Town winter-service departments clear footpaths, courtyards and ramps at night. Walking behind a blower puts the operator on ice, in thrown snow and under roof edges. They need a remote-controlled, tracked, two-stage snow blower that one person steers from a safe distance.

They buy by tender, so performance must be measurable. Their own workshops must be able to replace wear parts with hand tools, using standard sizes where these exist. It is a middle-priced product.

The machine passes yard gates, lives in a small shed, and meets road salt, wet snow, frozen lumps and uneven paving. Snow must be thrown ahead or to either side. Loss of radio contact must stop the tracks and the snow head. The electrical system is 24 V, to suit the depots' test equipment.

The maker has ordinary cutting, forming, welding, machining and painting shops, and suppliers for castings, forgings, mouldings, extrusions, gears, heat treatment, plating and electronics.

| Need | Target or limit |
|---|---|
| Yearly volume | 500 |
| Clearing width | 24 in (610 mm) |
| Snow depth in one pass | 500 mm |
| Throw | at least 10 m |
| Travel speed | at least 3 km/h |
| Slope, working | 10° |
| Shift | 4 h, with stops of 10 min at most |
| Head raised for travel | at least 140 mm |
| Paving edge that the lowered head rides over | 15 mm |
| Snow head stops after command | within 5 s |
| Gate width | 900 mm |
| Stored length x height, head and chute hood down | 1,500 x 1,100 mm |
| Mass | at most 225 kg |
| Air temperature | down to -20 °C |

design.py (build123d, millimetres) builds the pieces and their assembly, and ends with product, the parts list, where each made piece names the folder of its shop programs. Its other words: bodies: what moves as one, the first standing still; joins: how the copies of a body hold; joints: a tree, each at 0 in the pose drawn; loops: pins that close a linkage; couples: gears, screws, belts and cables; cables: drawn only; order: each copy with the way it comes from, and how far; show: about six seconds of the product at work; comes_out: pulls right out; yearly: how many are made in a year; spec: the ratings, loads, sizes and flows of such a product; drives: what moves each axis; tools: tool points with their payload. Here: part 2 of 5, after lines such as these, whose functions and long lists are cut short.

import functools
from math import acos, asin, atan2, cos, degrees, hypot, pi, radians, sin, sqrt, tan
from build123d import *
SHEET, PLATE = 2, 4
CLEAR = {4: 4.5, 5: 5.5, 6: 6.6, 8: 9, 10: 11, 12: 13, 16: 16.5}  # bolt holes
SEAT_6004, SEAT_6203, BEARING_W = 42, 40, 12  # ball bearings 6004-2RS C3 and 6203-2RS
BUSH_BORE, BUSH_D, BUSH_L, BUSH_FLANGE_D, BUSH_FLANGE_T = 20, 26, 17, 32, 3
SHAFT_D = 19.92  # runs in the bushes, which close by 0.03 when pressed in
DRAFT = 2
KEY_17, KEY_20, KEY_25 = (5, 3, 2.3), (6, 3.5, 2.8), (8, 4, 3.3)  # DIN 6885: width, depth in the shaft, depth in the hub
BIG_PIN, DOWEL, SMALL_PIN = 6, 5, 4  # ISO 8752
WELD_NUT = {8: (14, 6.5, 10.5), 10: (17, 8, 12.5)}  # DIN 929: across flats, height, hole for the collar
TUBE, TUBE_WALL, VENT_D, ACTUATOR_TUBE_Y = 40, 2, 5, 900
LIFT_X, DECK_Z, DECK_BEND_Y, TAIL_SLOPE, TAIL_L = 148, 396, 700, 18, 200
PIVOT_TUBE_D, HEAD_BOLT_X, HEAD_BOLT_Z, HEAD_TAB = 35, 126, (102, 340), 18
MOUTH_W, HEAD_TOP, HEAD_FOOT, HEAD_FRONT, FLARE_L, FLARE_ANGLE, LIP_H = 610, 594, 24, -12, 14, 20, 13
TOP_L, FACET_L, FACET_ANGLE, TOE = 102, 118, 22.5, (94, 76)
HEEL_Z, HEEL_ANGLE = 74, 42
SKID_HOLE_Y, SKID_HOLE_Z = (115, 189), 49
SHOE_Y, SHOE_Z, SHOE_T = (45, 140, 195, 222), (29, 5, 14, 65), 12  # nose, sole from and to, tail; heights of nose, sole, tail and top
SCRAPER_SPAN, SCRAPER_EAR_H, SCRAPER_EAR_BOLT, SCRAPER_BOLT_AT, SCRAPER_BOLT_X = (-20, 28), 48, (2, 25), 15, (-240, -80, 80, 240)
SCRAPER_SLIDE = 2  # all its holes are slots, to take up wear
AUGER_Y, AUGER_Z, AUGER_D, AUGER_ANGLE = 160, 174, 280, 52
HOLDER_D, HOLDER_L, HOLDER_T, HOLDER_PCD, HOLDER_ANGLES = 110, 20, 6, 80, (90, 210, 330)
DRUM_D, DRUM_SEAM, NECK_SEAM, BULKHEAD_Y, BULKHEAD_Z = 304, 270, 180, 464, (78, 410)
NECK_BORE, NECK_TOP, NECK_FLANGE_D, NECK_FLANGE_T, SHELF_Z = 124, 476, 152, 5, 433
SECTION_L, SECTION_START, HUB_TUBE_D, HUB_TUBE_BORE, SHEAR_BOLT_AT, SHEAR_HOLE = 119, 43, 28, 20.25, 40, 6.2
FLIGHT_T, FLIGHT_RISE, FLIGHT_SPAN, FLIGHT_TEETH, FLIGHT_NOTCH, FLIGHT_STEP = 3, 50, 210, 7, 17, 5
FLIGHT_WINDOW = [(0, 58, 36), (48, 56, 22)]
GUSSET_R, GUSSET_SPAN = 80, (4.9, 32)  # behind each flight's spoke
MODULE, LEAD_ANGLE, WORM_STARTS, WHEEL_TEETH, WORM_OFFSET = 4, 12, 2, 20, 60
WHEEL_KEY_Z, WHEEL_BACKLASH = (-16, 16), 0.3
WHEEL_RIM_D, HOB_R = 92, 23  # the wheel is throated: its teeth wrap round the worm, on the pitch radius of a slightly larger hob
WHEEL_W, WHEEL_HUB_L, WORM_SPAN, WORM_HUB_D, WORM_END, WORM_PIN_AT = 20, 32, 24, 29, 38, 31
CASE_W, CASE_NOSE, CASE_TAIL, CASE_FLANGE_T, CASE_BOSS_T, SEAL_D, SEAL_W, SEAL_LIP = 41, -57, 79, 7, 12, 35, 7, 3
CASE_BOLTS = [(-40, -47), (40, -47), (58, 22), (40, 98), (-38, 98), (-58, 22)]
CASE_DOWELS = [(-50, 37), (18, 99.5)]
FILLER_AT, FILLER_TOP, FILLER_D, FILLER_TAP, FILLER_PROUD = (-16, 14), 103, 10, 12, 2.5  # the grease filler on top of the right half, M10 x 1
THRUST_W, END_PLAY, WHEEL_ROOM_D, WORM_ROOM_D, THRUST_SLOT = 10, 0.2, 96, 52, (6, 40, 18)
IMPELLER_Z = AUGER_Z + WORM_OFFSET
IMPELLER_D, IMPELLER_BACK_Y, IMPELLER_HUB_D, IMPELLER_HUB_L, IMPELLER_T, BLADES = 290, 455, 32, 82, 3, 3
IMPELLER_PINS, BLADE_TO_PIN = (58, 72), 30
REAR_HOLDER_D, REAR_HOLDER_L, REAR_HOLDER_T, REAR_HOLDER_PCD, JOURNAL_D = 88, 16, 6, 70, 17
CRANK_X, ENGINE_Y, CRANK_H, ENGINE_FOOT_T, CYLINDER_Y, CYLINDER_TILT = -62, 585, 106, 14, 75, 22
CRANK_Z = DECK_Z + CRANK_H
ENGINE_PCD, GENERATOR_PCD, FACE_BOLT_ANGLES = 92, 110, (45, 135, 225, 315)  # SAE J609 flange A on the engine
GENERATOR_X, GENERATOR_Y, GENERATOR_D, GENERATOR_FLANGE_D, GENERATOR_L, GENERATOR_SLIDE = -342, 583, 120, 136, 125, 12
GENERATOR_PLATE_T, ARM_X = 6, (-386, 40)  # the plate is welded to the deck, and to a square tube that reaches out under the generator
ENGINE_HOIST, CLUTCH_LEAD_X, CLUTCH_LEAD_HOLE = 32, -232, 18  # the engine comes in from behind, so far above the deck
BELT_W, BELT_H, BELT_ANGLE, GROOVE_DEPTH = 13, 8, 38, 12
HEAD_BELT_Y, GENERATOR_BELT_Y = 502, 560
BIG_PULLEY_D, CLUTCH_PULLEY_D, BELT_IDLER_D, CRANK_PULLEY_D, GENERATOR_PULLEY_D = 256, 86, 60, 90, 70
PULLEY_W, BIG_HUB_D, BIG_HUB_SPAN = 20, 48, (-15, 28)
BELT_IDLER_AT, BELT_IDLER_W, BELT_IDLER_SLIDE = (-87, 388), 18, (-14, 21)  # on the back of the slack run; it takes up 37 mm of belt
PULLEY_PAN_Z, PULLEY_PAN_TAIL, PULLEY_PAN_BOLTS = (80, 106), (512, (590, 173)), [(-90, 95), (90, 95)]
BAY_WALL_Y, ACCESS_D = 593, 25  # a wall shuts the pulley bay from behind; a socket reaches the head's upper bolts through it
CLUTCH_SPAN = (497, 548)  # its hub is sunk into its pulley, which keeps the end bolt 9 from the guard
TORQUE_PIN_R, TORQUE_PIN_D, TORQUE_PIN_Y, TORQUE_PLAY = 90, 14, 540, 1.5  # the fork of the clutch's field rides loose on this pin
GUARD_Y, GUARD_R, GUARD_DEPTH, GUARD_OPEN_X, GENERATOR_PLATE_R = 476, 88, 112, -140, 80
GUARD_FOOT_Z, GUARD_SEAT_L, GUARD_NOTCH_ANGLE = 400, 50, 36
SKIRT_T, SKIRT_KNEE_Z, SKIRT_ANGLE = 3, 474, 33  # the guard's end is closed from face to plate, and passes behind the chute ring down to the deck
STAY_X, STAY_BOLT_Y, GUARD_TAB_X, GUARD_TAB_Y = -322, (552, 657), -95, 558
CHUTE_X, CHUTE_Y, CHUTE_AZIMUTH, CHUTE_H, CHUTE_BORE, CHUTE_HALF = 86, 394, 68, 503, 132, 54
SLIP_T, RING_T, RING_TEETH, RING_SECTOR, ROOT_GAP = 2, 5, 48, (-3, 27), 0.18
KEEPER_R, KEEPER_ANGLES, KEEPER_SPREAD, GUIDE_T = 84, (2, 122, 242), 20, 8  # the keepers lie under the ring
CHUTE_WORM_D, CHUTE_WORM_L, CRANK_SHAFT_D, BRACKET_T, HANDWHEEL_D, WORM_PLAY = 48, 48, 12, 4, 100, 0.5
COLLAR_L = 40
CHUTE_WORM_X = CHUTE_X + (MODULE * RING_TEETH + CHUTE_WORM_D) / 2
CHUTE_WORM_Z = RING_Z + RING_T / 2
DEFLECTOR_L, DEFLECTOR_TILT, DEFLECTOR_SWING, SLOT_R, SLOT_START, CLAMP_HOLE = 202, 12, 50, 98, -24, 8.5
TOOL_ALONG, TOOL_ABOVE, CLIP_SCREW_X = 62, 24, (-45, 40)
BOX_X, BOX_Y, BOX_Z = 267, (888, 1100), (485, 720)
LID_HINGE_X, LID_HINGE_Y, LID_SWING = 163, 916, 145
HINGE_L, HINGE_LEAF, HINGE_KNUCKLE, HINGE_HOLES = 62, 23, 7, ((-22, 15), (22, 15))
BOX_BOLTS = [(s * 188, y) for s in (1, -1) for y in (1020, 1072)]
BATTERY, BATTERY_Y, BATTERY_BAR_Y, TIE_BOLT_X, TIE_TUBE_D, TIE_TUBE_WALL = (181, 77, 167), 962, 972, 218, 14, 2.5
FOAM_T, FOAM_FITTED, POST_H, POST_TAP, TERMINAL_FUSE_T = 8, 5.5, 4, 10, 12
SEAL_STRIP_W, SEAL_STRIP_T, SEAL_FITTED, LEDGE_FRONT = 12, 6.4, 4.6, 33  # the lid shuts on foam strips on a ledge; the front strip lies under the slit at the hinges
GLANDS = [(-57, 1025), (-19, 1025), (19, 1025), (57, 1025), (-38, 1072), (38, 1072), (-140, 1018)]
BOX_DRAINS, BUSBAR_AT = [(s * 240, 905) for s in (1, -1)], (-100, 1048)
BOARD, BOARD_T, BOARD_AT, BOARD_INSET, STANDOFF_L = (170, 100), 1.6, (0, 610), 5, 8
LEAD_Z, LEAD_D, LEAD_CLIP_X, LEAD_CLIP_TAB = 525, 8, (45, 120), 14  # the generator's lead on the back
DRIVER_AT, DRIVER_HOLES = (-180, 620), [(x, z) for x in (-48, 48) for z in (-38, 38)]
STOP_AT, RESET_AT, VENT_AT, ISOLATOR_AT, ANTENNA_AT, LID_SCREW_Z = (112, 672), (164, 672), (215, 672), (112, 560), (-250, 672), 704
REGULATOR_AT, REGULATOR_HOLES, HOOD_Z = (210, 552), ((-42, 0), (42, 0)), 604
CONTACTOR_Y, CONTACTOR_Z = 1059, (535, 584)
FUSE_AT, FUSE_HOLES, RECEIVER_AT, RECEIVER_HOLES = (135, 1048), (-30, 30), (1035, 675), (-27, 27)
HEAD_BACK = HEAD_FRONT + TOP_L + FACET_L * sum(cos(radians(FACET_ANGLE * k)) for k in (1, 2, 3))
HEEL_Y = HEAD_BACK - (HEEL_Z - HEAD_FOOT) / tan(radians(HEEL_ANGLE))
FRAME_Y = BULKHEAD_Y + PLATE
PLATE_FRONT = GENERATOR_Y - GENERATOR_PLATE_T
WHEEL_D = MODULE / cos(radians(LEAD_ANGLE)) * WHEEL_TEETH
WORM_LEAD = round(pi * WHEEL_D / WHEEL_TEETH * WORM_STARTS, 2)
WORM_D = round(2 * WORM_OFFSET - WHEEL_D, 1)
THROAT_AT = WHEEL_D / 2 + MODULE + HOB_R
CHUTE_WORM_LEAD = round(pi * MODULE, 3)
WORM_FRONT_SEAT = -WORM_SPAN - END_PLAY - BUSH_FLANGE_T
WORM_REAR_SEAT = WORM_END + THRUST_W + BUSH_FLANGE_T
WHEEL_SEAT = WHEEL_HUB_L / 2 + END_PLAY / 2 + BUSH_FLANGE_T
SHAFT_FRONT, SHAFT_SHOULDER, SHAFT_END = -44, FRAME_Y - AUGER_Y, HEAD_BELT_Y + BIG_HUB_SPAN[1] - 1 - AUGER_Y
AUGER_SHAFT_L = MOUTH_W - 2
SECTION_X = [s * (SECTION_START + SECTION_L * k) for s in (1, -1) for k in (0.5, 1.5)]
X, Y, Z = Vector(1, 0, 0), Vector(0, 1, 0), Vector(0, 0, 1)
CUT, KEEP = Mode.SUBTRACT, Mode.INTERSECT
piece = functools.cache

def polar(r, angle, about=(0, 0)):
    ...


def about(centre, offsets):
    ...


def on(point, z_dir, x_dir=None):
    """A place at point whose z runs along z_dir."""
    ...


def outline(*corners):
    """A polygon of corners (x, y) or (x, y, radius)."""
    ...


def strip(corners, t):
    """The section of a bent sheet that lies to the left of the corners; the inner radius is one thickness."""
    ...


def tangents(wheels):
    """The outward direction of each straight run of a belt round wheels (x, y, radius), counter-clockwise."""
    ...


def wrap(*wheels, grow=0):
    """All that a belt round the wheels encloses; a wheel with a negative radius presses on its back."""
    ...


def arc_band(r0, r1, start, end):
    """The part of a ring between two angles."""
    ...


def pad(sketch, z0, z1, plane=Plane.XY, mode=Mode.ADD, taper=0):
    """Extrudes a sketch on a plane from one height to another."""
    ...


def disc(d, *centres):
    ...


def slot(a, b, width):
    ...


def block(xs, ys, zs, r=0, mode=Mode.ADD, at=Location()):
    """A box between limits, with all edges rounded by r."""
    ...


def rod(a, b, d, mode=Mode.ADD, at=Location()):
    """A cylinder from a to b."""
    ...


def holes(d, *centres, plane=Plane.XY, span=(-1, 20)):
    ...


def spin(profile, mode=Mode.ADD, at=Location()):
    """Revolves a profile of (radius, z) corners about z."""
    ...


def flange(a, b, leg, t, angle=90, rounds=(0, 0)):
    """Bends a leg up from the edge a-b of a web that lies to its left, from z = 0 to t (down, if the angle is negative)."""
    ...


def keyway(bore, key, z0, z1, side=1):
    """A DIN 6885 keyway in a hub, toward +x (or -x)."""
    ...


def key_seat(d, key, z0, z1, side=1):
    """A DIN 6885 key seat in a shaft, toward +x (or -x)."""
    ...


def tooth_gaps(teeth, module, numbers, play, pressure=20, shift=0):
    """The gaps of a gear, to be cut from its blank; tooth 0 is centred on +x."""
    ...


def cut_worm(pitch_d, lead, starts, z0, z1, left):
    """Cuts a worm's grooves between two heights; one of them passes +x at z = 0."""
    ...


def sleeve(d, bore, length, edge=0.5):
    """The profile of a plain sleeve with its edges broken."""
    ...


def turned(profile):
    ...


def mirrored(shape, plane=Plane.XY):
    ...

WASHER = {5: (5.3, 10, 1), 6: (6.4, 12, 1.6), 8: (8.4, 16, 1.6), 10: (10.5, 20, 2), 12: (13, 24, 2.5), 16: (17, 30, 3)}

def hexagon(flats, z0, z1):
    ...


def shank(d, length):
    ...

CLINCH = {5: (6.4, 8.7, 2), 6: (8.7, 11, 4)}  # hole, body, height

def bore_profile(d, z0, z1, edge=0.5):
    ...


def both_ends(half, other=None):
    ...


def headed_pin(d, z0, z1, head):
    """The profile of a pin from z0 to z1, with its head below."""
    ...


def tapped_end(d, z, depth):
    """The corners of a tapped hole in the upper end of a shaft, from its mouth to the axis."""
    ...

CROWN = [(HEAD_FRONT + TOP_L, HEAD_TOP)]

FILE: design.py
for _k in (1, 2, 3):
    CROWN.append(polar(FACET_L, -FACET_ANGLE * _k, CROWN[-1]))
HEEL = Plane((0, HEEL_Y, HEAD_FOOT), X, (0, *polar(1, HEEL_ANGLE + 90)))  # the scraper's seat: y up the slope, z into the housing
CLIP_SEAT = Plane((0, *polar(TOOL_ALONG, -2 * FACET_ANGLE, CROWN[1])), X, (0, *polar(1, 90 - 2 * FACET_ANGLE)))
HOLDER_BOLTS = [polar(HOLDER_PCD / 2, a) for a in HOLDER_ANGLES]
REAR_HOLDER_BOLTS = [polar(REAR_HOLDER_PCD / 2, a) for a in HOLDER_ANGLES]


def on_heel(along, inward):
    return tuple(HEEL.from_local_coords((0, along, inward)))[1:]


@piece
def make_left_side_plate():
    y = HEAD_FRONT + FLARE_L
    toe = (y, HEAD_FOOT + TOE[1] * (1 - FLARE_L / TOE[0]))
    relief = PLATE + 0.5
    with BuildPart() as part:
        pad(outline((y, HEAD_TOP), toe, (HEAD_FRONT + TOE[0], HEAD_FOOT, 4), (HEEL_Y - relief / sin(radians(HEEL_ANGLE)), HEAD_FOOT),
                    on_heel(SCRAPER_SPAN[1] + 1, relief), on_heel(SCRAPER_SPAN[1] + 1, 0), (HEAD_BACK, HEEL_Z, 4), *[(*c, 4) for c in CROWN[::-1]]), 0, SHEET)
        flange((y, HEAD_TOP), toe, FLARE_L - 1, SHEET, FLARE_ANGLE, (2, 6))
        holes(CLEAR[8], *[(AUGER_Y + y, AUGER_Z + z) for y, z in HOLDER_BOLTS], on_heel(*SCRAPER_EAR_BOLT), *[(y, SKID_HOLE_Z) for y in SKID_HOLE_Y])
    return part.part


@piece
def make_right_side_plate():
    return mirrored(make_left_side_plate())


def shell_section():
    return strip([on_heel(3, 0), (HEAD_BACK, HEEL_Z), *CROWN[::-1], (HEAD_FRONT + 2, HEAD_TOP), (HEAD_FRONT + 2, HEAD_TOP - LIP_H)], SHEET)


@piece
def make_shell():
    r, lean = DRUM_D / 2 - SHEET, 90 - 3 * FACET_ANGLE
    facet = Plane((0, *CROWN[3]), X, (0, *polar(1, lean)))
    with BuildPart() as opening:  # the impeller's opening, cut square to the back and to the facet above it
        rod((0, HEAD_BACK - 6, IMPELLER_Z), (0, HEAD_BACK + 6, IMPELLER_Z), 2 * r)
        block((-r, r), (0, 400), (CROWN[3][1] - 3, 600), mode=CUT)
        with BuildSketch(facet.offset(-6)) as top:
            with Locations((0, (CROWN[3][1] - IMPELLER_Z) / cos(radians(lean)))):
                Ellipse(r, r / cos(radians(lean)))
            with Locations((0, -3)):
                Rectangle(4 * r, 4 * r, align=(Align.CENTER, Align.MIN), mode=CUT)
        extrude(top.sketch, 12, dir=facet.z_dir)
        chord = sqrt(r ** 2 - (CROWN[3][1] - IMPELLER_Z) ** 2)
        block((-chord, chord), (HEAD_BACK - 8, HEAD_BACK + 6), (CROWN[3][1] - 6, CROWN[3][1]))
        block((-chord, chord), (-6, 2), (-6, 6), at=Location(facet))
    with BuildPart() as part:
        pad(shell_section(), -MOUTH_W / 2, MOUTH_W / 2, Plane.YZ)
        add(opening.part, mode=CUT)
        holes(CLEAR[6], *[(x, SCRAPER_BOLT_AT) for x in SCRAPER_BOLT_X], plane=HEEL, span=(-1, 4))
        for s in (1, -1):  # room for the bends of the scraper
            block((s * (MOUTH_W / 2 - 3), s * MOUTH_W), (0, SCRAPER_SPAN[1] + 1), (-1, 4), mode=CUT, at=Location(HEEL))
        holes(CLEAR[5], *[(x, -20) for x in CLIP_SCREW_X], plane=CLIP_SEAT, span=(-4, 1))
    return part.part


@piece
def make_scraper():
    half, (y0, y1) = MOUTH_W / 2 + SHEET + PLATE, SCRAPER_SPAN
    with BuildPart() as part:
        pad(strip([(-half, SCRAPER_EAR_H), (-half, -PLATE), (half, -PLATE), (half, SCRAPER_EAR_H)], PLATE), -y0, -y1, Plane.XZ)
        pad(outline((y0, -10), (y1, -10), (y1, 18), (y1 - 7, SCRAPER_EAR_H - 1, 12), (y0 + 2, SCRAPER_EAR_H - 1, 12), (y0, 18)), -half, half, Plane.YZ, KEEP)
        pad(slot(*about(SCRAPER_EAR_BOLT, [(-SCRAPER_SLIDE, 0), (SCRAPER_SLIDE, 0)]), CLEAR[8]), -half, half, Plane.YZ, CUT)
        for x in SCRAPER_BOLT_X:
            pad(slot((x, SCRAPER_BOLT_AT - SCRAPER_SLIDE), (x, SCRAPER_BOLT_AT + SCRAPER_SLIDE), CLEAR[6]), -PLATE, 0, mode=CUT)
    return part.part


@piece
def make_skid_shoe():
    """x along the machine, y up. It lifts the scraper over paving edges, and fits either side."""
    (nose, front, rear, tail), (nose_z, sole, tail_z, top) = SHOE_Y, SHOE_Z
    with BuildPart() as part:
        pad(outline((nose, nose_z), (front, sole), (rear, sole), (tail, tail_z), (tail, top, 6), (nose, top, 6)), 0, SHOE_T)
        for y in SKID_HOLE_Y:
            pad(slot((y, SKID_HOLE_Z - SCRAPER_SLIDE), (y, SKID_HOLE_Z + SCRAPER_SLIDE), CLEAR[8]), -1, SHOE_T + 1, mode=CUT)
    return part.part


def rolled(r, z0, z1, cutters, outward, seam):
    """A rolled shell about z, with its edges square to the sheet: the face of radius r, less the cutters, thickened."""
    skin = Face.extrude(Edge.make_circle(r, Plane.XY.offset(z0), seam + 0.1, seam + 359.9), (0, 0, z1 - z0))
    skin = skin.cut(*cutters).faces().sort_by(SortBy.AREA)[-1]
    with BuildPart() as part:
        middle = skin.position_at(0.5, 0.5)
        add(Solid.thicken(skin, SHEET * (1 if (skin.normal_at(middle).dot(Vector(middle.X, middle.Y)) > 0) == outward else -1)))
    return part.part


@piece
def make_drum():
    """z runs forward from the bulkhead, y up."""
    here = on((0, BULKHEAD_Y, IMPELLER_Z), -Y, X).inverse()
    housing = Solid.extrude(Plane.YZ.offset(-MOUTH_W) * outline((0, 0), (HEAD_BACK, 0), (*CROWN[3], 2 * SHEET), CROWN[2], (0, CROWN[2][1])).face(), (2 * MOUTH_W, 0, 0))
    outlet = Solid.make_cylinder(NECK_BORE / 2 - 1, NECK_TOP, Plane((CHUTE_X, CHUTE_Y, IMPELLER_Z)))
    return rolled(DRUM_D / 2, 0, BULKHEAD_Y - CROWN[2][0], [here * Pos(0, 0.3, 0.3) * housing, here * outlet], False, DRUM_SEAM)


@piece
def make_neck():
    """z runs up from the impeller's axis."""
    drum = Solid.make_cylinder(DRUM_D / 2, 200, Plane((-CHUTE_X, -100, 0.7), z_dir=Y))
    return rolled(NECK_BORE / 2, 0, NECK_TOP - IMPELLER_Z, [drum], True, NECK_SEAM)


@piece
def make_neck_flange():
    with BuildPart() as part:
        pad(disc(NECK_FLANGE_D), 0, NECK_FLANGE_T)
        holes(NECK_BORE + 2 * SHEET + 0.2, (0, 0))
    return part.part


BRACKET_BOLTS = [(-15, 0), (15, 0)]


@piece
def make_worm_shelf():
    reach = CHUTE_WORM_X - CHUTE_X
    with BuildPart() as part:
        pad(outline((40, -42), (reach + 30, -34, 5), (reach + 30, 34, 5), (40, 42)), 0, PLATE)
        holes(NECK_BORE + 2 * SHEET + 0.2, (0, 0))
        holes(CLEAR[6], *[(reach + x, y) for x, y in BRACKET_BOLTS])
    return part.part


@piece
def make_bulkhead():
    """x across, y up."""
    (z0, z1), half = BULKHEAD_Z, DRUM_D / 2 + 3
    with BuildPart() as part:
        pad(outline((-LIFT_X, z0, 8), (LIFT_X, z0, 8), (half, IMPELLER_Z, 300), (LIFT_X, z1, 8), (-LIFT_X, z1, 8), (-half, IMPELLER_Z, 300)), 0, PLATE)
        holes(30, (0, IMPELLER_Z))
        holes(CLEAR[8], *[(x, IMPELLER_Z + z) for x, z in REAR_HOLDER_BOLTS])
        holes(WELD_NUT[10][2], *[(s * HEAD_BOLT_X, z) for s in (1, -1) for z in HEAD_BOLT_Z])
        pad(slot(*[(BELT_IDLER_AT[0] + x, BELT_IDLER_AT[1]) for x in BELT_IDLER_SLIDE], 10.5), -1, 5, mode=CUT)
        holes(CLEAR[6], *PULLEY_PAN_BOLTS)
    return part.part


def holder_profile():
    r, b = HOLDER_D / 2, BUSH_D / 2
    return [(b + 0.5, 0), (r - 0.5, 0), (r, 0.5), (r, HOLDER_T - 1), (r - 1, HOLDER_T), (30, HOLDER_T), (21, HOLDER_L), (b + 0.5, HOLDER_L), (b, HOLDER_L - 0.5), (b, 0.5)]


@piece
def make_auger_holder():
    with BuildPart() as part:
        spin(holder_profile())
        holes(CLEAR[8], *HOLDER_BOLTS)
    return part.part


def rear_holder_profile():
    r, b = REAR_HOLDER_D / 2, SEAT_6203 / 2
    return [(b + 0.5, 0), (r - 0.5, 0), (r, 0.5), (r, REAR_HOLDER_T), (25, REAR_HOLDER_T), (25, REAR_HOLDER_L - 1), (24, REAR_HOLDER_L), (16, REAR_HOLDER_L),
            (16, BEARING_W), (b, BEARING_W), (b, 0.5)]


@piece
def make_rear_holder():
    with BuildPart() as part:
        spin(rear_holder_profile())
        holes(CLEAR[8], *REAR_HOLDER_BOLTS)
    return part.part


# ---------------------------------------------------------------- augers, gearcase and impeller


def flight_height(x, y):
    """The middle of a flight: half a turn of a right-hand screw at the rim, with a step pressed in round the windows."""
    r, step = AUGER_D / 2, min(max((hypot(x, y) - 92) / 24, 0), 1)
    return y * FLIGHT_RISE / r * (1 - (1 - 2 / pi) * x / r) + FLIGHT_STEP * (0.5 - step * step * (3 - 2 * step))


@functools.cache
def flight_surface(offset):
    """The surface that lies so far over the flight's middle."""
    def point(x, y):
        normal = Vector(flight_height(x - 2, y) - flight_height(x + 2, y), flight_height(x, y - 2) - flight_height(x, y + 2), 4).normalized()
        return Vector(x, y, flight_height(x, y)) + normal * offset
    return Face.make_surface_from_array_of_points([[point(x, y) for x in range(-60, 169, 12)] for y in range(-168, 169, 12)], tol=0.02, max_deg=3)


def flight_outline():
    r, pitch = AUGER_D / 2, FLIGHT_SPAN / FLIGHT_TEETH
    with BuildSketch() as sketch:
        with BuildLine():
            start = foot = polar(r - FLIGHT_NOTCH, -FLIGHT_SPAN / 2)
            for angle in (pitch * k - FLIGHT_SPAN / 2 for k in range(FLIGHT_TEETH)):
                ThreePointArc(foot, polar(r - FLIGHT_NOTCH * 0.62, angle + 0.25 * pitch), polar(r, angle + 0.55 * pitch))
                CenterArc((0, 0), r, angle + 0.55 * pitch, 0.45 * pitch)
                foot = polar(r - FLIGHT_NOTCH, angle + pitch)
                ThreePointArc(polar(r, angle + pitch), polar(r - FLIGHT_NOTCH * 0.6, angle + 0.975 * pitch), foot)
            Polyline(foot, (-20, 80), (6, 40), (6, -40), (-20, -80), start)
        make_face()
        for s in (1, -1):
            add(wrap(*[(x, s * y, radius) for x, y, radius in FLIGHT_WINDOW]), mode=CUT)
        Circle(HUB_TUBE_D / 2 + 0.2, mode=CUT)
    return sketch.sketch


@piece
def make_left_flight():
    with BuildPart() as part:
        pad(flight_outline(), -2 * FLIGHT_RISE, 2 * FLIGHT_RISE)
        add(Solid.extrude(flight_surface(-FLIGHT_T / 2), (0, 0, 200)), mode=KEEP)
        add(Solid.extrude(flight_surface(FLIGHT_T / 2), (0, 0, 200)), mode=CUT)
    return part.part


@piece
def make_right_flight():
    return mirrored(make_left_flight())


@piece
def make_flight_gusset():
    """x outward, y along the tube."""
    r, (y0, y1) = HUB_TUBE_D / 2, GUSSET_SPAN
    with BuildPart() as part:
        pad(outline((r, y0), (GUSSET_R, y0), (GUSSET_R, y0 + 5, 3), (r + 5, y1, 3), (r, y1)), 0, PLATE)
    return part.part


def auger_tube_profile():
    return [(r, z - SECTION_L / 2) for r, z in sleeve(HUB_TUBE_D, HUB_TUBE_BORE, SECTION_L)]


@piece
def make_auger_tube():
    with BuildPart() as part:
        spin(auger_tube_profile())
        rod((-HUB_TUBE_D, 0, -SHEAR_BOLT_AT), (HUB_TUBE_D, 0, -SHEAR_BOLT_AT), SHEAR_HOLE, CUT)
    return part.part


SHEAR_BOLT_X = [x - SHEAR_BOLT_AT * (1 if x > 0 else -1) for x in SECTION_X]


def auger_shaft_profile():
    z = AUGER_SHAFT_L / 2
    return both_ends([(0, z), (SHAFT_D / 2 - 1, z), (SHAFT_D / 2, z - 1)])


@piece
def make_auger_shaft():
    with BuildPart() as part:
        spin(auger_shaft_profile())
        for side in (1, -1):
            key_seat(SHAFT_D, KEY_20, *WHEEL_KEY_Z, side)
        for x in SHEAR_BOLT_X:
            rod((-SHAFT_D, 0, x), (SHAFT_D, 0, x), SHEAR_HOLE, CUT)
    return part.part


IMPELLER_PIN_Z = [IMPELLER_BACK_Y - at - AUGER_Y for at in IMPELLER_PINS]
PULLEY_KEY_Z, END_TAP = (SHAFT_END - 38, SHAFT_END - 6), 22


def impeller_shaft_profile():
    r, j = SHAFT_D / 2, JOURNAL_D / 2
    return [(0, SHAFT_FRONT), (r - 1, SHAFT_FRONT), (r, SHAFT_FRONT + 1), (r, SHAFT_SHOULDER), (j, SHAFT_SHOULDER), (j, SHAFT_END - 1), (j - 1, SHAFT_END),
            *tapped_end(8, SHAFT_END, END_TAP)]


@piece
def make_impeller_shaft():
    with BuildPart() as part:
        spin(impeller_shaft_profile())
        key_seat(JOURNAL_D, KEY_17, *PULLEY_KEY_Z)
        for z in (WORM_PIN_AT, *IMPELLER_PIN_Z):
            rod((-SHAFT_D, 0, z), (SHAFT_D, 0, z), BIG_PIN, CUT)
    return part.part


def worm_profile():
    r, b, hub = WORM_D / 2 + MODULE, BUSH_BORE / 2, WORM_HUB_D / 2 - 0.5
    return [(b + 0.5, -WORM_SPAN), (hub, -WORM_SPAN), (hub, 3 - WORM_SPAN), (r - 3, 3 - WORM_SPAN), (r, 6 - WORM_SPAN), (r, WORM_SPAN - 6), (r - 3, WORM_SPAN - 3),
            (hub, WORM_SPAN - 3), (hub, WORM_END), (b + 0.5, WORM_END), (b, WORM_END - 0.5), (b, 0.5 - WORM_SPAN)]


@piece
def make_worm():
    with BuildPart() as part:
        spin(worm_profile())
        cut_worm(WORM_D, WORM_LEAD, WORM_STARTS, 3 - WORM_SPAN, WORM_SPAN - 3, left=True)
        rod((-WORM_D, 0, WORM_PIN_AT), (WORM_D, 0, WORM_PIN_AT), BIG_PIN, CUT)
    return part.part


def worm_wheel_profile():
    b = BUSH_BORE / 2
    return both_ends([(b, WHEEL_HUB_L / 2 - 0.5), (b + 0.5, WHEEL_HUB_L / 2), (18, WHEEL_HUB_L / 2), (18, WHEEL_W / 2), (WHEEL_RIM_D / 2, WHEEL_W / 2)])


@piece
def make_worm_wheel():
    pressure = degrees(atan2(tan(radians(20)), cos(radians(LEAD_ANGLE))))

    def section(z):
        gap = tooth_gaps(WHEEL_TEETH, WHEEL_D / WHEEL_TEETH, [0], WHEEL_BACKLASH, pressure, shift=HOB_R - sqrt(HOB_R ** 2 - z ** 2))
        return (Pos(0, 0, z) * Rot(0, 0, -degrees(z * tan(radians(LEAD_ANGLE)) / (WHEEL_D / 2))) * gap).wire()

    gap = Solid.make_loft([section(k * (WHEEL_W + 1) / 6) for k in range(-3, 4)])
    with BuildPart() as part:
        spin(worm_wheel_profile())
        Torus(THROAT_AT, HOB_R, mode=CUT)
        with PolarLocations(0, WHEEL_TEETH):
            add(gap, mode=CUT)
        for side in (1, -1):
            keyway(BUSH_BORE, KEY_20, -WHEEL_HUB_L, WHEEL_HUB_L, side)
    return part.part


ON_WORM = on((0, WORM_OFFSET, 0), X, Y)
WORM_BORE_D, WORM_BORE_END, WORM_BORE_CORNER, WORM_SEAL_AT = BUSH_D + 0.15, SHAFT_FRONT - 6, 5, CASE_TAIL - SEAL_LIP - SEAL_W


FILLER_SEAT = FILLER_TOP - FILLER_AT[1] * tan(radians(DRAFT))


def filler_boss():
    (x, z), r = FILLER_AT, FILLER_D - 1
    with BuildPart() as part:
        pad(outline((x - r - 0.8, 0), (x + r + 0.8, 0), (x + r, z + r, r - 1), (x - r, z + r, r - 1)), -WORM_OFFSET, -FILLER_TOP, Plane.XZ)
        block((-50, 50), (0, 10), (0, 50), mode=CUT, at=Pos(0, FILLER_TOP, 0) * Rot(DRAFT, 0, 0))
    return part.part


@piece
def gearcase_outside(filler):
    """A half as the left one lies, from the joint face outward; x rearward, y up."""
    room = WHEEL_ROOM_D / 2
    with BuildPart() as part:
        spin([(0, CASE_NOSE), (18, CASE_NOSE + 2, 9), (20, -38, 4), (WORM_ROOM_D / 2 + 6, -33, 5), (WORM_ROOM_D / 2 + 6, 57, 5), (24, 62, 4), (23, CASE_TAIL), (0, CASE_TAIL + 1)], at=ON_WORM)
        block((-100, 100), (-100, 150), (-50, 0), mode=CUT)
        pad(wrap((0, 0, room + 13), *[(*at, 9) for at in CASE_BOLTS[2:]]), 0, CASE_FLANGE_T, taper=DRAFT)
        spin([(0, 0), (room + 6, 0), (room + 5, 20, 6), (25, 26, 6), (23, CASE_W), (0, CASE_W)])
        for x, y in CASE_BOLTS:
            pad(slot((x, y), (x, y - 12) if y > WORM_OFFSET else (0.8 * x, 0.8 * y), 17), 0, CASE_BOSS_T, taper=DRAFT)
        if filler:
            add(filler_boss())
    return part.part


@piece
def gearcase_room():
    with BuildPart() as part:
        spin([(0, WORM_FRONT_SEAT + 2), (WORM_ROOM_D / 2, WORM_FRONT_SEAT + 3, 3), (WORM_ROOM_D / 2, WORM_REAR_SEAT - 3, 3), (0, WORM_REAR_SEAT - 2)], at=ON_WORM)
        block((-100, 100), (-100, 150), (-50, 0), mode=CUT)
        spin([(0, 0), (WHEEL_ROOM_D / 2, 0), (WHEEL_ROOM_D / 2 - 1, 14.5, 3), (0, 14.5)])
    return part.part


def gearcase_half(filler):
    width, length, depth = THRUST_SLOT
    with BuildPart() as part:
        add(gearcase_outside(filler))
        add(gearcase_room(), mode=CUT)
        holes(BUSH_D, (0, 0), span=(0, CASE_W))
        holes(BUSH_FLANGE_D + 6, (0, 0), span=(0, WHEEL_SEAT))
        holes(SEAL_D, (0, 0), span=(CASE_W - SEAL_W, CASE_W))
        holes(CLEAR[6], *CASE_BOLTS)
        holes(DOWEL, *CASE_DOWELS, span=(0, CASE_FLANGE_T))
        if filler:
            holes(FILLER_D, FILLER_AT, plane=Plane.XZ, span=(-FILLER_TOP, FILLER_TAP - FILLER_SEAT))
            holes(FILLER_D - 1, FILLER_AT, plane=Plane.XZ, span=(-FILLER_TOP, -WORM_OFFSET))
        spin([(0, WORM_BORE_END), (WORM_BORE_D / 2, WORM_BORE_END, WORM_BORE_CORNER), (WORM_BORE_D / 2, CASE_TAIL + 2), (0, CASE_TAIL + 2)], CUT, ON_WORM)
        rod((0, 0, WORM_SEAL_AT), (0, 0, WORM_SEAL_AT + SEAL_W), SEAL_D, CUT, ON_WORM)
        for x in (WORM_FRONT_SEAT + width / 2, WORM_REAR_SEAT - width / 2):  # the faces for the flanges of the bushes
            pad(slot((x, WORM_OFFSET - (length - width) / 2), (x, WORM_OFFSET + (length - width) / 2), width), 0, depth, mode=CUT)
    return part.part


@piece
def make_left_gearcase():
    return gearcase_half(filler=False)


@piece
def make_right_gearcase():
    return mirrored(gearcase_half(filler=True))


@piece
def make_impeller_hub():
    with BuildPart() as part:
        spin(sleeve(IMPELLER_HUB_D, BUSH_BORE, IMPELLER_HUB_L))
        for z in IMPELLER_PINS:
            rod((-IMPELLER_HUB_D, 0, z), (IMPELLER_HUB_D, 0, z), BIG_PIN, CUT)
    return part.part


@piece
def make_impeller_disc():
    with BuildPart() as part:
        pad(disc(IMPELLER_D - 10), 0, IMPELLER_T)
        holes(IMPELLER_HUB_D + 0.3, (0, 0))
    return part.part


@piece
def make_impeller_blade():
    """x outward, y forward from the disc."""
    root, knee, depth, cup = IMPELLER_HUB_D / 2, 108, 108, 25
    with BuildPart() as part:
        pad(outline((root, 0), (knee, 0), (knee, depth), (70, depth, 15), (root, 44)), 0, IMPELLER_T)
        flange((knee, 0), (knee, depth), 37, IMPELLER_T, -cup, (0, 8))
    return part.part


# ---------------------------------------------------------------- belt drive


def groove(d):
    """The corners of a V-groove in a rim of that diameter, from -z to +z."""
    floor = BELT_W / 2 - GROOVE_DEPTH * tan(radians(BELT_ANGLE / 2))
    return [(d / 2, -BELT_W / 2), (d / 2 - GROOVE_DEPTH, -floor), (d / 2 - GROOVE_DEPTH, floor), (d / 2, BELT_W / 2)]


def rim(d, width=PULLEY_W):
    return [(d / 2 - 0.5, -width / 2), (d / 2, 0.5 - width / 2), *groove(d), (d / 2, width / 2 - 0.5), (d / 2 - 0.5, width / 2)]

def big_pulley_web():
    """From the rim over the web to the hub's rear face, and from the hub's front face back to the rim."""
    inner, hub = BIG_PULLEY_D / 2 - 20, BIG_HUB_D / 2
    return ([(inner + 1, PULLEY_W / 2), (inner, 5, 3), (hub + 1, 5, 4), (hub, BIG_HUB_SPAN[1])],
            [(hub, BIG_HUB_SPAN[0]), (hub + 1, -5, 4), (inner, -5, 3), (inner + 1, -PULLEY_W / 2)])


@piece
def make_impeller_pulley():
    rear, front = big_pulley_web()
    with BuildPart() as part:
        spin([(0, BIG_HUB_SPAN[0]), *front, *rim(BIG_PULLEY_D), *rear, (0, BIG_HUB_SPAN[1])])
        spin(bore_profile(JOURNAL_D, *BIG_HUB_SPAN), CUT)
        keyway(JOURNAL_D, KEY_17, -50, 50)
    return part.part


CRANK_PULLEY_SPAN = (CLUTCH_SPAN[1] - GENERATOR_BELT_Y, 13)


def crank_pulley_profile():
    (z0, z1), b = CRANK_PULLEY_SPAN, BUSH_BORE / 2
    return [(b + 0.5, z0), (18, z0), (18, -PULLEY_W / 2), *rim(CRANK_PULLEY_D), (18, PULLEY_W / 2), (18, z1), (b + 0.5, z1), (b, z1 - 0.5), (b, z0 + 0.5)]


@piece
def make_crank_pulley():
    with BuildPart() as part:
        spin(crank_pulley_profile())
        keyway(BUSH_BORE, KEY_20, -50, 50)
    return part.part


def v_belt(*wheels):
    """A belt round pulleys (x, y, outside diameter)."""
    wheels, foot = [(x, y, d / 2) for x, y, d in wheels], BELT_W / 2 - BELT_H * tan(radians(BELT_ANGLE / 2))
    way = tangents(wheels)[0]
    start = Plane((*polar(wheels[0][2], way, wheels[0]), 0), (*polar(1, way), 0), (*polar(1, way + 90), 0))
    with BuildPart() as part:
        sweep(start * outline((0, -BELT_W / 2), (0, BELT_W / 2), (-BELT_H, foot), (-BELT_H, -foot)), wrap(*wheels).wire())
    return part.part


@piece
def make_head_belt():
    return v_belt((0, IMPELLER_Z, BIG_PULLEY_D), (CRANK_X, CRANK_Z, CLUTCH_PULLEY_D), (*BELT_IDLER_AT, -BELT_IDLER_D))


@piece
def make_generator_belt():
    return v_belt((CRANK_X, CRANK_Z, CRANK_PULLEY_D), (GENERATOR_X, CRANK_Z, GENERATOR_PULLEY_D))


@piece
def make_belt_idler():
    return turned([(r, z - BELT_IDLER_W / 2) for r, z in sleeve(BELT_IDLER_D, 22, BELT_IDLER_W, 1)])


@piece
def make_pulley_pan():
    """Keeps snow and fingers off the impeller pulley from below."""
    (low, high), (knee, tail), half = PULLEY_PAN_Z, PULLEY_PAN_TAIL, LIFT_X - PLATE - 2
    with BuildPart() as part:
        pad(strip([(FRAME_Y, high), (FRAME_Y, low), (knee, low), tail], SHEET), -half, half, Plane.YZ)
        for s in (1, -1):  # room for the tabs of the lifting frame
            block((s * (HEAD_BOLT_X - 16), s * LIFT_X), (FRAME_Y, FRAME_Y + 10), (low, high), mode=CUT)
        holes(CLINCH[6][0], *PULLEY_PAN_BOLTS, plane=Plane.XZ, span=(-FRAME_Y, -FRAME_Y - SHEET))
    return part.part


ACCESS_HOLES = [(s * HEAD_BOLT_X, HEAD_BOLT_Z[1]) for s in (1, -1)]


@piece
def make_bay_wall():
    half = LIFT_X - PLATE
    with BuildPart() as part:
        block((-half, half), (PULLEY_PAN_TAIL[1][1], DECK_Z - PLATE), (0, SHEET))
        holes(ACCESS_D, *ACCESS_HOLES)
    return part.part


ENGINE_BOLTS = [polar(ENGINE_PCD / 2, a) for a in FACE_BOLT_ANGLES]
GENERATOR_BOLTS = [polar(GENERATOR_PCD / 2, a) for a in FACE_BOLT_ANGLES]
GENERATOR_OFF = GENERATOR_X - CRANK_X
GUARD_BOLTS = [(STAY_X, STAY_BOLT_Y[0]), (GUARD_TAB_X, GUARD_TAB_Y)]


# Plate and guard are drawn with x across from the crankshaft, y up from it, and z forward.
SKIRT_IN, DECK_DOWN, GUARD_LIP_X = GUARD_R - SHEET - SKIRT_T, DECK_Z - CRANK_Z, GUARD_OPEN_X - CRANK_X


def skirt_line(off, foot):
    """Top, knee and foot of a line so far outside the skirt's inner face."""
    knee = (SKIRT_IN + off, SKIRT_KNEE_Z - CRANK_Z + off * tan(radians(SKIRT_ANGLE / 2)))
    return (knee[0], 0), knee, (knee[0] + (knee[1] - foot) * tan(radians(SKIRT_ANGLE)), foot)


@piece
def make_generator_plate():
    """It carries the generator and is the guard's rear wall."""
    (top, knee, foot), end = skirt_line(-0.1, DECK_DOWN), ARM_X[0] - CRANK_X
    with BuildPart() as part:
        pad(slot((GENERATOR_OFF, 0), (0, 0), 2 * GENERATOR_PLATE_R), 0, GENERATOR_PLATE_T)
        pad(slot((-GUARD_SEAT_L, 0), (0, 0), 2 * top[0]), 0, GENERATOR_PLATE_T)
        pad(outline((end, 0), (end, DECK_DOWN), foot, (*knee, 2 * SKIRT_T + 0.1), top), 0, GENERATOR_PLATE_T)
        pad(slot((0, 0), (0, ENGINE_HOIST), 30), -1, 20, mode=CUT)
        holes(GENERATOR_PULLEY_D + 2, (GENERATOR_OFF, 0))
        holes(CLEAR[8], (-TORQUE_PIN_R, 0))
        holes(CLUTCH_LEAD_HOLE, (CLUTCH_LEAD_X - CRANK_X, 0))
        for x, y in GENERATOR_BOLTS:
            pad(slot((GENERATOR_OFF + x - GENERATOR_SLIDE, y), (GENERATOR_OFF + x + GENERATOR_SLIDE, y), CLEAR[8]), -1, 20, mode=CUT)
    return part.part


@piece
def make_guard_face():
    """Its lobe reaches down behind the bulkhead and covers the head belt."""
    foot = GUARD_FOOT_Z - CRANK_Z
    with BuildPart() as part:
        pad(slot((GENERATOR_OFF, 0), (0, 0), 2 * GUARD_R), 0, SHEET)
        pad(outline((GUARD_LIP_X - SHEET, 0), (GUARD_LIP_X - SHEET, foot), *skirt_line(SKIRT_T, foot)[::-1]), 0, SHEET)
    return part.part


@piece
def make_guard_rim():
    """z from its rear edge. Its underside ends in a lip over the deck, and is notched for the generator's arm."""
    inner, back, end = GUARD_R - SHEET, GUARD_Y + SHEET + GUARD_DEPTH, (GENERATOR_OFF, 0)
    with BuildPart() as part:
        block((GENERATOR_OFF, -4), (inner, GUARD_R), (0, GUARD_DEPTH))
        pad(Pos(*end) * arc_band(inner, GUARD_R, 90, 270), 0, GUARD_DEPTH)
        pad(strip([(GUARD_LIP_X, DECK_DOWN + 1.5), (GUARD_LIP_X, -inner), (GENERATOR_OFF, -inner)], SHEET), 0, GUARD_DEPTH)
        pad(outline(end, polar(2 * GUARD_R, 270 - GUARD_NOTCH_ANGLE, end), (0, -2 * GUARD_R), (0, 0)), 0, back - (PLATE_FRONT - TUBE - SHEET), mode=CUT)
        x, z = STAY_X - CRANK_X, back - STAY_BOLT_Y[0]
        pad(slot((x - GENERATOR_SLIDE, z), (x + GENERATOR_SLIDE, z), CLEAR[8]), 0, -2 * GUARD_R, Plane.XZ, CUT)
        holes(CLEAR[8], (GUARD_TAB_X - CRANK_X, back - GUARD_TAB_Y), plane=Plane.XZ, span=(0, -2 * GUARD_R))
    return part.part


@piece
def make_guard_end():
    """It is welded round the generator plate, so that the guard slides off to the right with the chute in place"""
    depth, wall = GENERATOR_Y - GUARD_Y - SHEET - 1, (SKIRT_IN, SKIRT_IN + SKIRT_T)
    with BuildPart() as part:
        block((-GUARD_SEAT_L, 0), wall, (0, depth))
        pad(arc_band(*wall, 0, 90), 0, depth)
        pad(strip(list(skirt_line(0, DECK_DOWN)), SKIRT_T), 0, depth)
        holes(WELD_NUT[8][2], (GUARD_TAB_X - CRANK_X, GENERATOR_Y - GUARD_TAB_Y), plane=Plane.XZ, span=(0, -2 * GUARD_R))
    return part.part


@piece
def make_guard_stay():
    y0, y1 = STAY_BOLT_Y[0] - 16, STAY_BOLT_Y[1] + 30
    with BuildPart() as part:
        pad(outline((-16, y0, 5), (16, y0, 5), (16, y1), (-16, y1)), 0, PLATE)
        flange((16, y1), (-16, y1), 16, PLATE, -90, (4, 4))
        holes(WELD_NUT[8][2], (0, STAY_BOLT_Y[0]))
        pad(slot((0, STAY_BOLT_Y[1] - 6), (0, STAY_BOLT_Y[1] + 6), CLEAR[8]), -1, 5, mode=CUT)
    return part.part


# ---------------------------------------------------------------- chute (x toward its opening, z up from the ring)


def ease(z, z0, z1):
    f = min(max((z - z0) / (z1 - z0), 0), 1)
    return f * f * (3 - 2 * f)


def chute_back(z):
    """How far the inside of the back lies behind the axis: upright, a curve, then leaning forward by one in ten."""
    return CHUTE_BORE / 2 - min(max(z - 240, 0), 160) ** 2 / 3200 - max(z - 400, 0) / 10


def chute_wall(z, grow):
    """The left half of the wall at height z, so far outside its inner face: back, corner and side. The foot is round, the rest a channel."""
    r, square = CHUTE_BORE / 2, ease(z, 10, 130)
    half = r - 8 * square - (r - 8 - CHUTE_HALF) * ease(z, 130, 360)
    corner, curl = (r - 2) * (1 - square) + 8 * square, radians(52 * (1 - square) + 0.05)
    back, front = chute_back(z), 52 + 10 * square + 20 * ease(z, 250, 560)
    centre = (corner - back, half - corner)
    side = (front - centre[0]) / sin(curl)
    edge = asin((front - centre[0]) / (side + grow))
    along = lambda f: (centre[0] + (side + grow) * sin(edge * f), half - side + (side + grow) * cos(edge * f), z)
    around = lambda angle: (*polar(corner + grow, angle, centre), z)
    return [Edge.make_line((-back - grow, ROOT_GAP / 2, z), around(180)), Edge.make_three_point_arc(around(180), around(135), along(0)),
            Edge.make_three_point_arc(along(0), along(0.5), along(1))]


# The chute is pressed in two halves, which are welded along the back
CHUTE_LEVELS = range(-20, CHUTE_H + 40, 20)
CHUTE_LEAN = degrees(atan2(1, 10))
DEFLECTOR_HINGE = (-chute_back(CHUTE_H) + HINGE_KNUCKLE / 2 / cos(radians(CHUTE_LEAN)), 0, CHUTE_H)
DEFLECTOR = Pos(*DEFLECTOR_HINGE) * Rot(0, DEFLECTOR_TILT, 0)
CLAMP_AT = tuple((DEFLECTOR * Pos(polar(SLOT_R, SLOT_START)[0], 0, polar(SLOT_R, SLOT_START)[1])).position)[::2]
DEFLECTOR_IN = CHUTE_HALF + SHEET + WASHER[8][2]


@functools.cache
def chute_half():
    def section(z):
        inner, outer = chute_wall(z, 0), chute_wall(z, SHEET)
        return Wire([*inner, Edge.make_line(inner[-1] @ 1, outer[-1] @ 1), *outer[::-1], Edge.make_line(outer[0] @ 0, inner[0] @ 0)])
    with BuildPart() as part:
        add(Solid.make_loft([section(z) for z in CHUTE_LEVELS]))
        block((-100, 100), (-10, 100), (-50, 0), mode=CUT)
        block((-50, 250), (-10, 100), (-3, 150), mode=CUT, at=DEFLECTOR)
        block((-100, 100), (-10, 100), (CHUTE_H - 4, CHUTE_H + 50), mode=CUT)
    return part.part


@piece
def make_left_chute_half():
    with BuildPart() as part:
        add(chute_half())
        holes(CLAMP_HOLE, CLAMP_AT, plane=Plane.XZ, span=(0, -100))
    return part.part


@piece
def make_right_chute_half():
    return mirrored(chute_half(), Plane.XZ)


@piece
def make_deflector():
    """x along its top from the hinge."""
    half, top = DEFLECTOR_IN + SHEET, HINGE_KNUCKLE / 2 + SHEET
    with BuildSketch() as cheek:
        with BuildLine():
            Polyline((14, -108), (-2, -4), (-2, top), (DEFLECTOR_L, top), (DEFLECTOR_L, -2))
            ThreePointArc((DEFLECTOR_L, -2), (120, -66), (26, -116))
            RadiusArc((26, -116), (14, -108), 10)
        make_face()
        SlotArc(Edge.make_circle(SLOT_R, Plane.XY, SLOT_START - DEFLECTOR_SWING + 0.3, SLOT_START - 0.3), CLEAR[8], mode=CUT)
    with BuildPart() as part:
        pad(strip([(half, -130), (half, top), (-half, top), (-half, -130)], SHEET), -5, DEFLECTOR_L + 5, Plane.YZ)
        pad(cheek.sketch, -2 * half, 2 * half, Plane.XZ, KEEP)
    return part.part


KEEPER_BOLTS = [polar(KEEPER_R, s * KEEPER_SPREAD) for s in (1, -1)]


@piece
def make_chute_ring():
    tip, step = MODULE * (RING_TEETH / 2 + 1), 360 / RING_TEETH
    with BuildPart() as part:
        pad(disc(2 * tip), 0, RING_T)
        pad(tooth_gaps(RING_TEETH, MODULE, range(*RING_SECTOR), 0.7), -1, RING_T + 1, mode=CUT)
        holes(CHUTE_BORE - 4, (0, 0))
        holes(CLEAR[6], *[polar(KEEPER_R, a + s * KEEPER_SPREAD) for a in KEEPER_ANGLES for s in (1, -1)])
    return part.part


def keeper(inner, t):
    with BuildPart() as part:
        pad(arc_band(inner, KEEPER_R + 7, -KEEPER_SPREAD - 7, KEEPER_SPREAD + 7), 0, t)
        fillet(part.edges().filter_by(Axis.Z), 2)
        holes(CLEAR[6], *KEEPER_BOLTS)
    return part.part


@piece
def make_keeper():
    return keeper(NECK_BORE / 2 + 6, PLATE)


@piece
def make_chute_guide():
    return keeper(NECK_FLANGE_D / 2 + 0.3, GUIDE_T)


@piece
def make_slip_ring():
    with BuildPart() as part:
        pad(disc(NECK_FLANGE_D), 0, SLIP_T)
        holes(NECK_BORE + 2, (0, 0))
    return part.part


def chute_worm_profile():
    r, z, b = CHUTE_WORM_D / 2 + MODULE, CHUTE_WORM_L / 2, CRANK_SHAFT_D / 2
    return [(b + 0.5, -z), (r - 2, -z), (r, 2 - z), (r, z - 2), (r - 2, z), (b + 0.5, z), (b, z - 0.5), (b, 0.5 - z)]


@piece
def make_chute_worm():
    with BuildPart() as part:
        spin(chute_worm_profile())
        cut_worm(CHUTE_WORM_D, CHUTE_WORM_LEAD, 1, -CHUTE_WORM_L / 2, CHUTE_WORM_L / 2, left=False)
        rod((-CHUTE_WORM_D, 0, 0), (CHUTE_WORM_D, 0, 0), SMALL_PIN, CUT)
    return part.part


BRACKET_HALF = CHUTE_WORM_L / 2 + WORM_PLAY + BRACKET_T
HANDWHEEL_AT = BRACKET_HALF + WORM_PLAY + COLLAR_L
HANDWHEEL_PIN_AT = HANDWHEEL_AT + 8


def worm_shaft_profile():
    return headed_pin(CRANK_SHAFT_D - 0.04, -BRACKET_HALF - WORM_PLAY, HANDWHEEL_AT + 18, 4)


@piece
def make_worm_shaft():
    with BuildPart() as part:
        spin(worm_shaft_profile())
        for z in (0, HANDWHEEL_PIN_AT):
            rod((-CRANK_SHAFT_D, 0, z), (CRANK_SHAFT_D, 0, z), SMALL_PIN, CUT)
    return part.part


@piece
def make_worm_bracket():
    high, half = CHUTE_WORM_Z - SHELF_Z, BRACKET_HALF
    with BuildPart() as part:
        pad(strip([(-half, high + 20), (-half, 0), (half, 0), (half, high + 20)], BRACKET_T), -30, 30, Plane.YZ)
        pad(outline((-27, 0), (27, 0), (27, 12), (16, high + 18, 16), (-16, high + 18, 16), (-27, 12)), -half, half, Plane.XZ, KEEP)
        holes(CRANK_SHAFT_D + 0.2, (0, high), plane=Plane.XZ, span=(-half, half))
        holes(CLINCH[6][0], *BRACKET_BOLTS, span=(0, BRACKET_T))
    return part.part


@piece
def make_handwheel():
    """DIN 950: hub 26 x 17, rim 14, 33 high."""
    r = HANDWHEEL_D / 2 - 7
    with BuildPart() as part:
        spin([(0, 0), (13, 0), (13, 17, 3), (0, 17)])
        with Locations((0, 0, 26)):
            Torus(r, 7)
        for angle in (90, 210, 330):
            pad(outline((8, 6), (r, 23), (r, 29), (8, 15)), -5.5, 5.5, Plane(Rot(0, 0, angle) * Location(Plane.XZ)))
        holes(CRANK_SHAFT_D, (0, 0), span=(0, 30))
        rod((-20, 0, HANDWHEEL_PIN_AT - HANDWHEEL_AT), (20, 0, HANDWHEEL_PIN_AT - HANDWHEEL_AT), SMALL_PIN, CUT)
    return part.part


@piece
def make_hinge_leaf(moving, drilled):
    """Half a butt hinge along x. The leaf lies toward +y if it moves, else toward -y; it is fastened by its face under the pin."""
    r, third, s = HINGE_KNUCKLE / 2, HINGE_L / 6, 1 if moving else -1
    with BuildPart() as part:
        block((-HINGE_L / 2, HINGE_L / 2), (s * (r + 0.5), s * HINGE_LEAF), (-r, SHEET - r))
        for x0, x1 in [(0.2 - third, third - 0.2)] if moving else [(-HINGE_L / 2, -third), (third, HINGE_L / 2)]:
            rod((x0, 0, 0), (x1, 0, 0), HINGE_KNUCKLE)
            block((x0, x1), (0, s * HINGE_LEAF), (-r, SHEET - r))
        rod((-third, 0, 0), (third, 0, 0), 3.1 if moving else 3, CUT if moving else Mode.ADD)
        if drilled:
            holes(CLEAR[5], *[(x, s * y) for x, y in HINGE_HOLES], span=(-r, 0))
    return part.part


@piece
def make_clean_out_tool():
    """Along z, from the tip of its blade to the end of its grip."""
    with BuildPart() as part:
        spin([(0, -175), (14, -175), (14, -158), (10, -152), (10, 122), (16, 126), (16, 134), (12.5, 146), (13, 156), (12, 157), (12, 160), (13.2, 161), (14, 190), (13, 238), (11.5, 240), (11.5, 246),
              (13.5, 248), (13.5, 264), (11, 267), (3, 267), (3, 260), (0, 260)])
        loft([Plane.XY.offset(z) * outline(*[(sx * w, sy * t, 1.2) for sx, sy in ((1, 1), (-1, 1), (-1, -1), (1, -1))])
              for z, w, t in ((-275, 22, 3), (-180, 20, 13), (-168, 11, 11))], ruled=True)
    return part.part


@piece
def make_tool_clip():
    """On the housing: x across, y up the facet's slope reversed, z off it."""
    x0, x1 = CLIP_SCREW_X[0] - 14, CLIP_SCREW_X[1] + 14
    with BuildPart() as part:
        block((x0, x1), (-28, 6), (0, 3))
        block((x0, x1), (-4, 4), (0, TOOL_ABOVE - 10))
        pad(Pos(0, TOOL_ABOVE) * arc_band(10, 12.5, 117, 333), x0, x1, Plane.YZ)
        pad(Pos(0, TOOL_ABOVE) * outline(polar(10, 117), polar(21, 109), polar(21, 116), polar(11, 130)), x0, x1, Plane.YZ)
        holes(CLEAR[5], *[(x, -20) for x in CLIP_SCREW_X], span=(0, 3))
    return part.part


# ---------------------------------------------------------------- box

FLOOR_Z, BACK_Y = BOX_Z[0] + SHEET, BOX_Y[1] - SHEET
LID_Z = BOX_Z[1] + SHEET
BOARD_HOLES = [(sx * (BOARD[0] / 2 - BOARD_INSET), sy * (BOARD[1] / 2 - BOARD_INSET)) for sx in (1, 0, -1) for sy in (1, -1)]
HOOD_SCREWS = [(REGULATOR_AT[0] + x, HOOD_Z + 16) for x in (-35, 35)]
LEAD_CLIP_SCREWS = [(x, LEAD_Z - LEAD_CLIP_TAB) for x in LEAD_CLIP_X]
REGULATOR_GROMMETS = about(REGULATOR_AT, [(0, -57), (22, -57)])
FLOOR_SCREWS = [(x, y + off) for x, y in (FUSE_AT, BUSBAR_AT) for off in FUSE_HOLES]
TIE_TUBE_L = SHEET + BATTERY[2] + FOAM_FITTED


def hinge_screws(side):
    return [(s * LID_HINGE_X + x, LID_HINGE_Y + side * y) for s in (1, -1) for x, y in HINGE_HOLES]


@piece
def make_box_tub():
    (y0, y1), (z0, z1) = BOX_Y, BOX_Z
    with BuildPart() as part:
        pad(strip([(-BOX_X, z1), (-BOX_X, z0), (BOX_X, z0), (BOX_X, z1)], SHEET), -y0 - SHEET, -BACK_Y, Plane.XZ)
        pad(outline((y0 + SHEET, z0 - 1), (BACK_Y, z0 - 1), (BACK_Y, z1), (y0 + SHEET, z1, SHEET + 0.5)), -BOX_X, BOX_X, Plane.YZ, KEEP)
        floor = dict(span=(z0, FLOOR_Z))
        holes(CLEAR[8], *BOX_BOLTS, (TIE_BOLT_X, BATTERY_BAR_Y), (-TIE_BOLT_X, BATTERY_BAR_Y), **floor)
        holes(16.3, *GLANDS, **floor)
        holes(CLEAR[5], *FLOOR_SCREWS, **floor)
        holes(8, *BOX_DRAINS, **floor)
        holes(CLEAR[6], *[(CONTACTOR_Y, z) for z in CONTACTOR_Z], plane=Plane.YZ, span=(BOX_X - 5, BOX_X))
        holes(CLEAR[4], *about(RECEIVER_AT, [(y, 0) for y in RECEIVER_HOLES]), plane=Plane.YZ, span=(5 - BOX_X, -BOX_X))
    return part.part


@piece
def make_box_front():
    with BuildPart() as part:
        pad(strip([(LID_HINGE_Y - 0.5, LID_Z), (BOX_Y[0], LID_Z), (BOX_Y[0], BOX_Z[0])], SHEET), -BOX_X, BOX_X, Plane.YZ)
        holes(CLINCH[5][0], *hinge_screws(-1), span=(BOX_Z[1], LID_Z))
    return part.part


@piece
def make_box_back():
    """x across, y up, z forward from its outer face."""
    with BuildPart() as part:
        pad(outline((-BOX_X, BOX_Z[0], 4), (BOX_X, BOX_Z[0], 4), (BOX_X, BOX_Z[1] - SHEET), (-BOX_X, BOX_Z[1] - SHEET)), 0, SHEET)
        holes(4.2, *about(BOARD_AT, BOARD_HOLES))
        holes(CLEAR[5], *about(DRIVER_AT, DRIVER_HOLES), *HOOD_SCREWS, *LEAD_CLIP_SCREWS)
        holes(CLEAR[6], *about(REGULATOR_AT, REGULATOR_HOLES))
        holes(22.3, STOP_AT, RESET_AT, ISOLATOR_AT)  # IEC 60947-5-1 panel hole
        holes(16.3, VENT_AT)
        holes(6.5, ANTENNA_AT)
        holes(12, *REGULATOR_GROMMETS)
        holes(CLINCH[6][0], (0, LID_SCREW_Z))
    return part.part


LEDGE_X, LEDGE_Y, LEDGE_Z = BOX_X - SHEET, BOX_Y[0] + SHEET, BOX_Z[1] - SEAL_FITTED
OPENING_X, OPENING_Y = LEDGE_X - SEAL_STRIP_W, (LEDGE_Y + LEDGE_FRONT, BACK_Y - SEAL_STRIP_W)


@piece
def make_seal_ledge():
    """It is welded tight to all four walls."""
    with BuildPart() as part:
        block((-LEDGE_X, LEDGE_X), (LEDGE_Y, BACK_Y), (-SHEET, 0))
        pad(outline(*[(s * OPENING_X, y, 4) for s, ys in ((1, OPENING_Y), (-1, OPENING_Y[::-1])) for y in ys]), -SHEET, 0, mode=CUT)
    return part.part


@piece
def make_seal_strip(length):
    with BuildPart() as part:
        block((-length / 2, length / 2), (-SEAL_STRIP_W / 2, SEAL_STRIP_W / 2), (0, SEAL_STRIP_T))
    return part.part


@piece
def make_vent_plug():
    with BuildPart() as part:
        hexagon(19, 0, 7)
        shank(16, 12)
        holes(9, (0, 0), span=(-12, 4))
    return part.part


@piece
def make_lid():
    with BuildPart() as part:
        pad(strip([(BOX_Y[1] + SHEET, LID_SCREW_Z - 10), (BOX_Y[1] + SHEET, LID_Z), (LID_HINGE_Y + 0.5, LID_Z)], SHEET), -BOX_X, BOX_X, Plane.YZ)
        holes(CLEAR[5], *hinge_screws(1), span=(BOX_Z[1], LID_Z))
        holes(CLEAR[6], (0, LID_SCREW_Z), plane=Plane.XZ, span=(-BOX_Y[1], -BOX_Y[1] - SHEET))
    return part.part


@piece
def make_regulator_hood():
    with BuildPart() as part:
        pad(strip([(0, 26), (0, 0), (56, 0)], SHEET), -50, 50, Plane.YZ)
        pad(outline((-50, -1), (50, -1), (50, 56, 8), (-50, 56, 8)), -1, 30, mode=KEEP)
        holes(CLEAR[5], *[(x - REGULATOR_AT[0], z - HOOD_Z) for x, z in HOOD_SCREWS], plane=Plane.XZ, span=(0, -SHEET))
    return part.part


@piece
def make_battery_tray():
    x, y = (size / 2 + 0.5 - SHEET for size in BATTERY[:2])
    corners = [(x, -y), (x, y), (-x, y), (-x, -y)]
    with BuildPart() as part:
        pad(outline(*corners), 0, SHEET)
        holes(6, *corners)
        for a, b in zip(corners, corners[1:] + corners[:1]):
            along = (Vector(b) - Vector(a)).normalized() * 3
            flange(tuple(Vector(a) + along)[:2], tuple(Vector(b) - along)[:2], 14, SHEET, rounds=(3, 3))
    return part.part


@piece
def make_battery_bar():
    with BuildPart() as part:
        pad(strip([(-20, 16), (-20, 0), (20, 0), (20, 16)], SHEET), -TIE_BOLT_X - 14, TIE_BOLT_X + 14, Plane.YZ)
        holes(CLEAR[8], (TIE_BOLT_X, 0), (-TIE_BOLT_X, 0), span=(0, SHEET))
    return part.part


@piece
def make_battery_pad():
    with BuildPart() as part:
        block((-BATTERY[0], BATTERY[0]), (-15, 15), (-FOAM_T, 0))
    return part.part


@piece
def make_tie_tube():
    with BuildPart() as part:
        pad(disc(TIE_TUBE_D), 0, TIE_TUBE_L)
        holes(TIE_TUBE_D - 2 * TIE_TUBE_WALL, (0, 0), span=(0, TIE_TUBE_L))
    return part.part


@piece
def make_control_board():
    with BuildPart() as part:
        with BuildSketch():
            Rectangle(*BOARD)
        extrude(amount=BOARD_T)
        holes(3.2, *BOARD_HOLES)
    return part.part
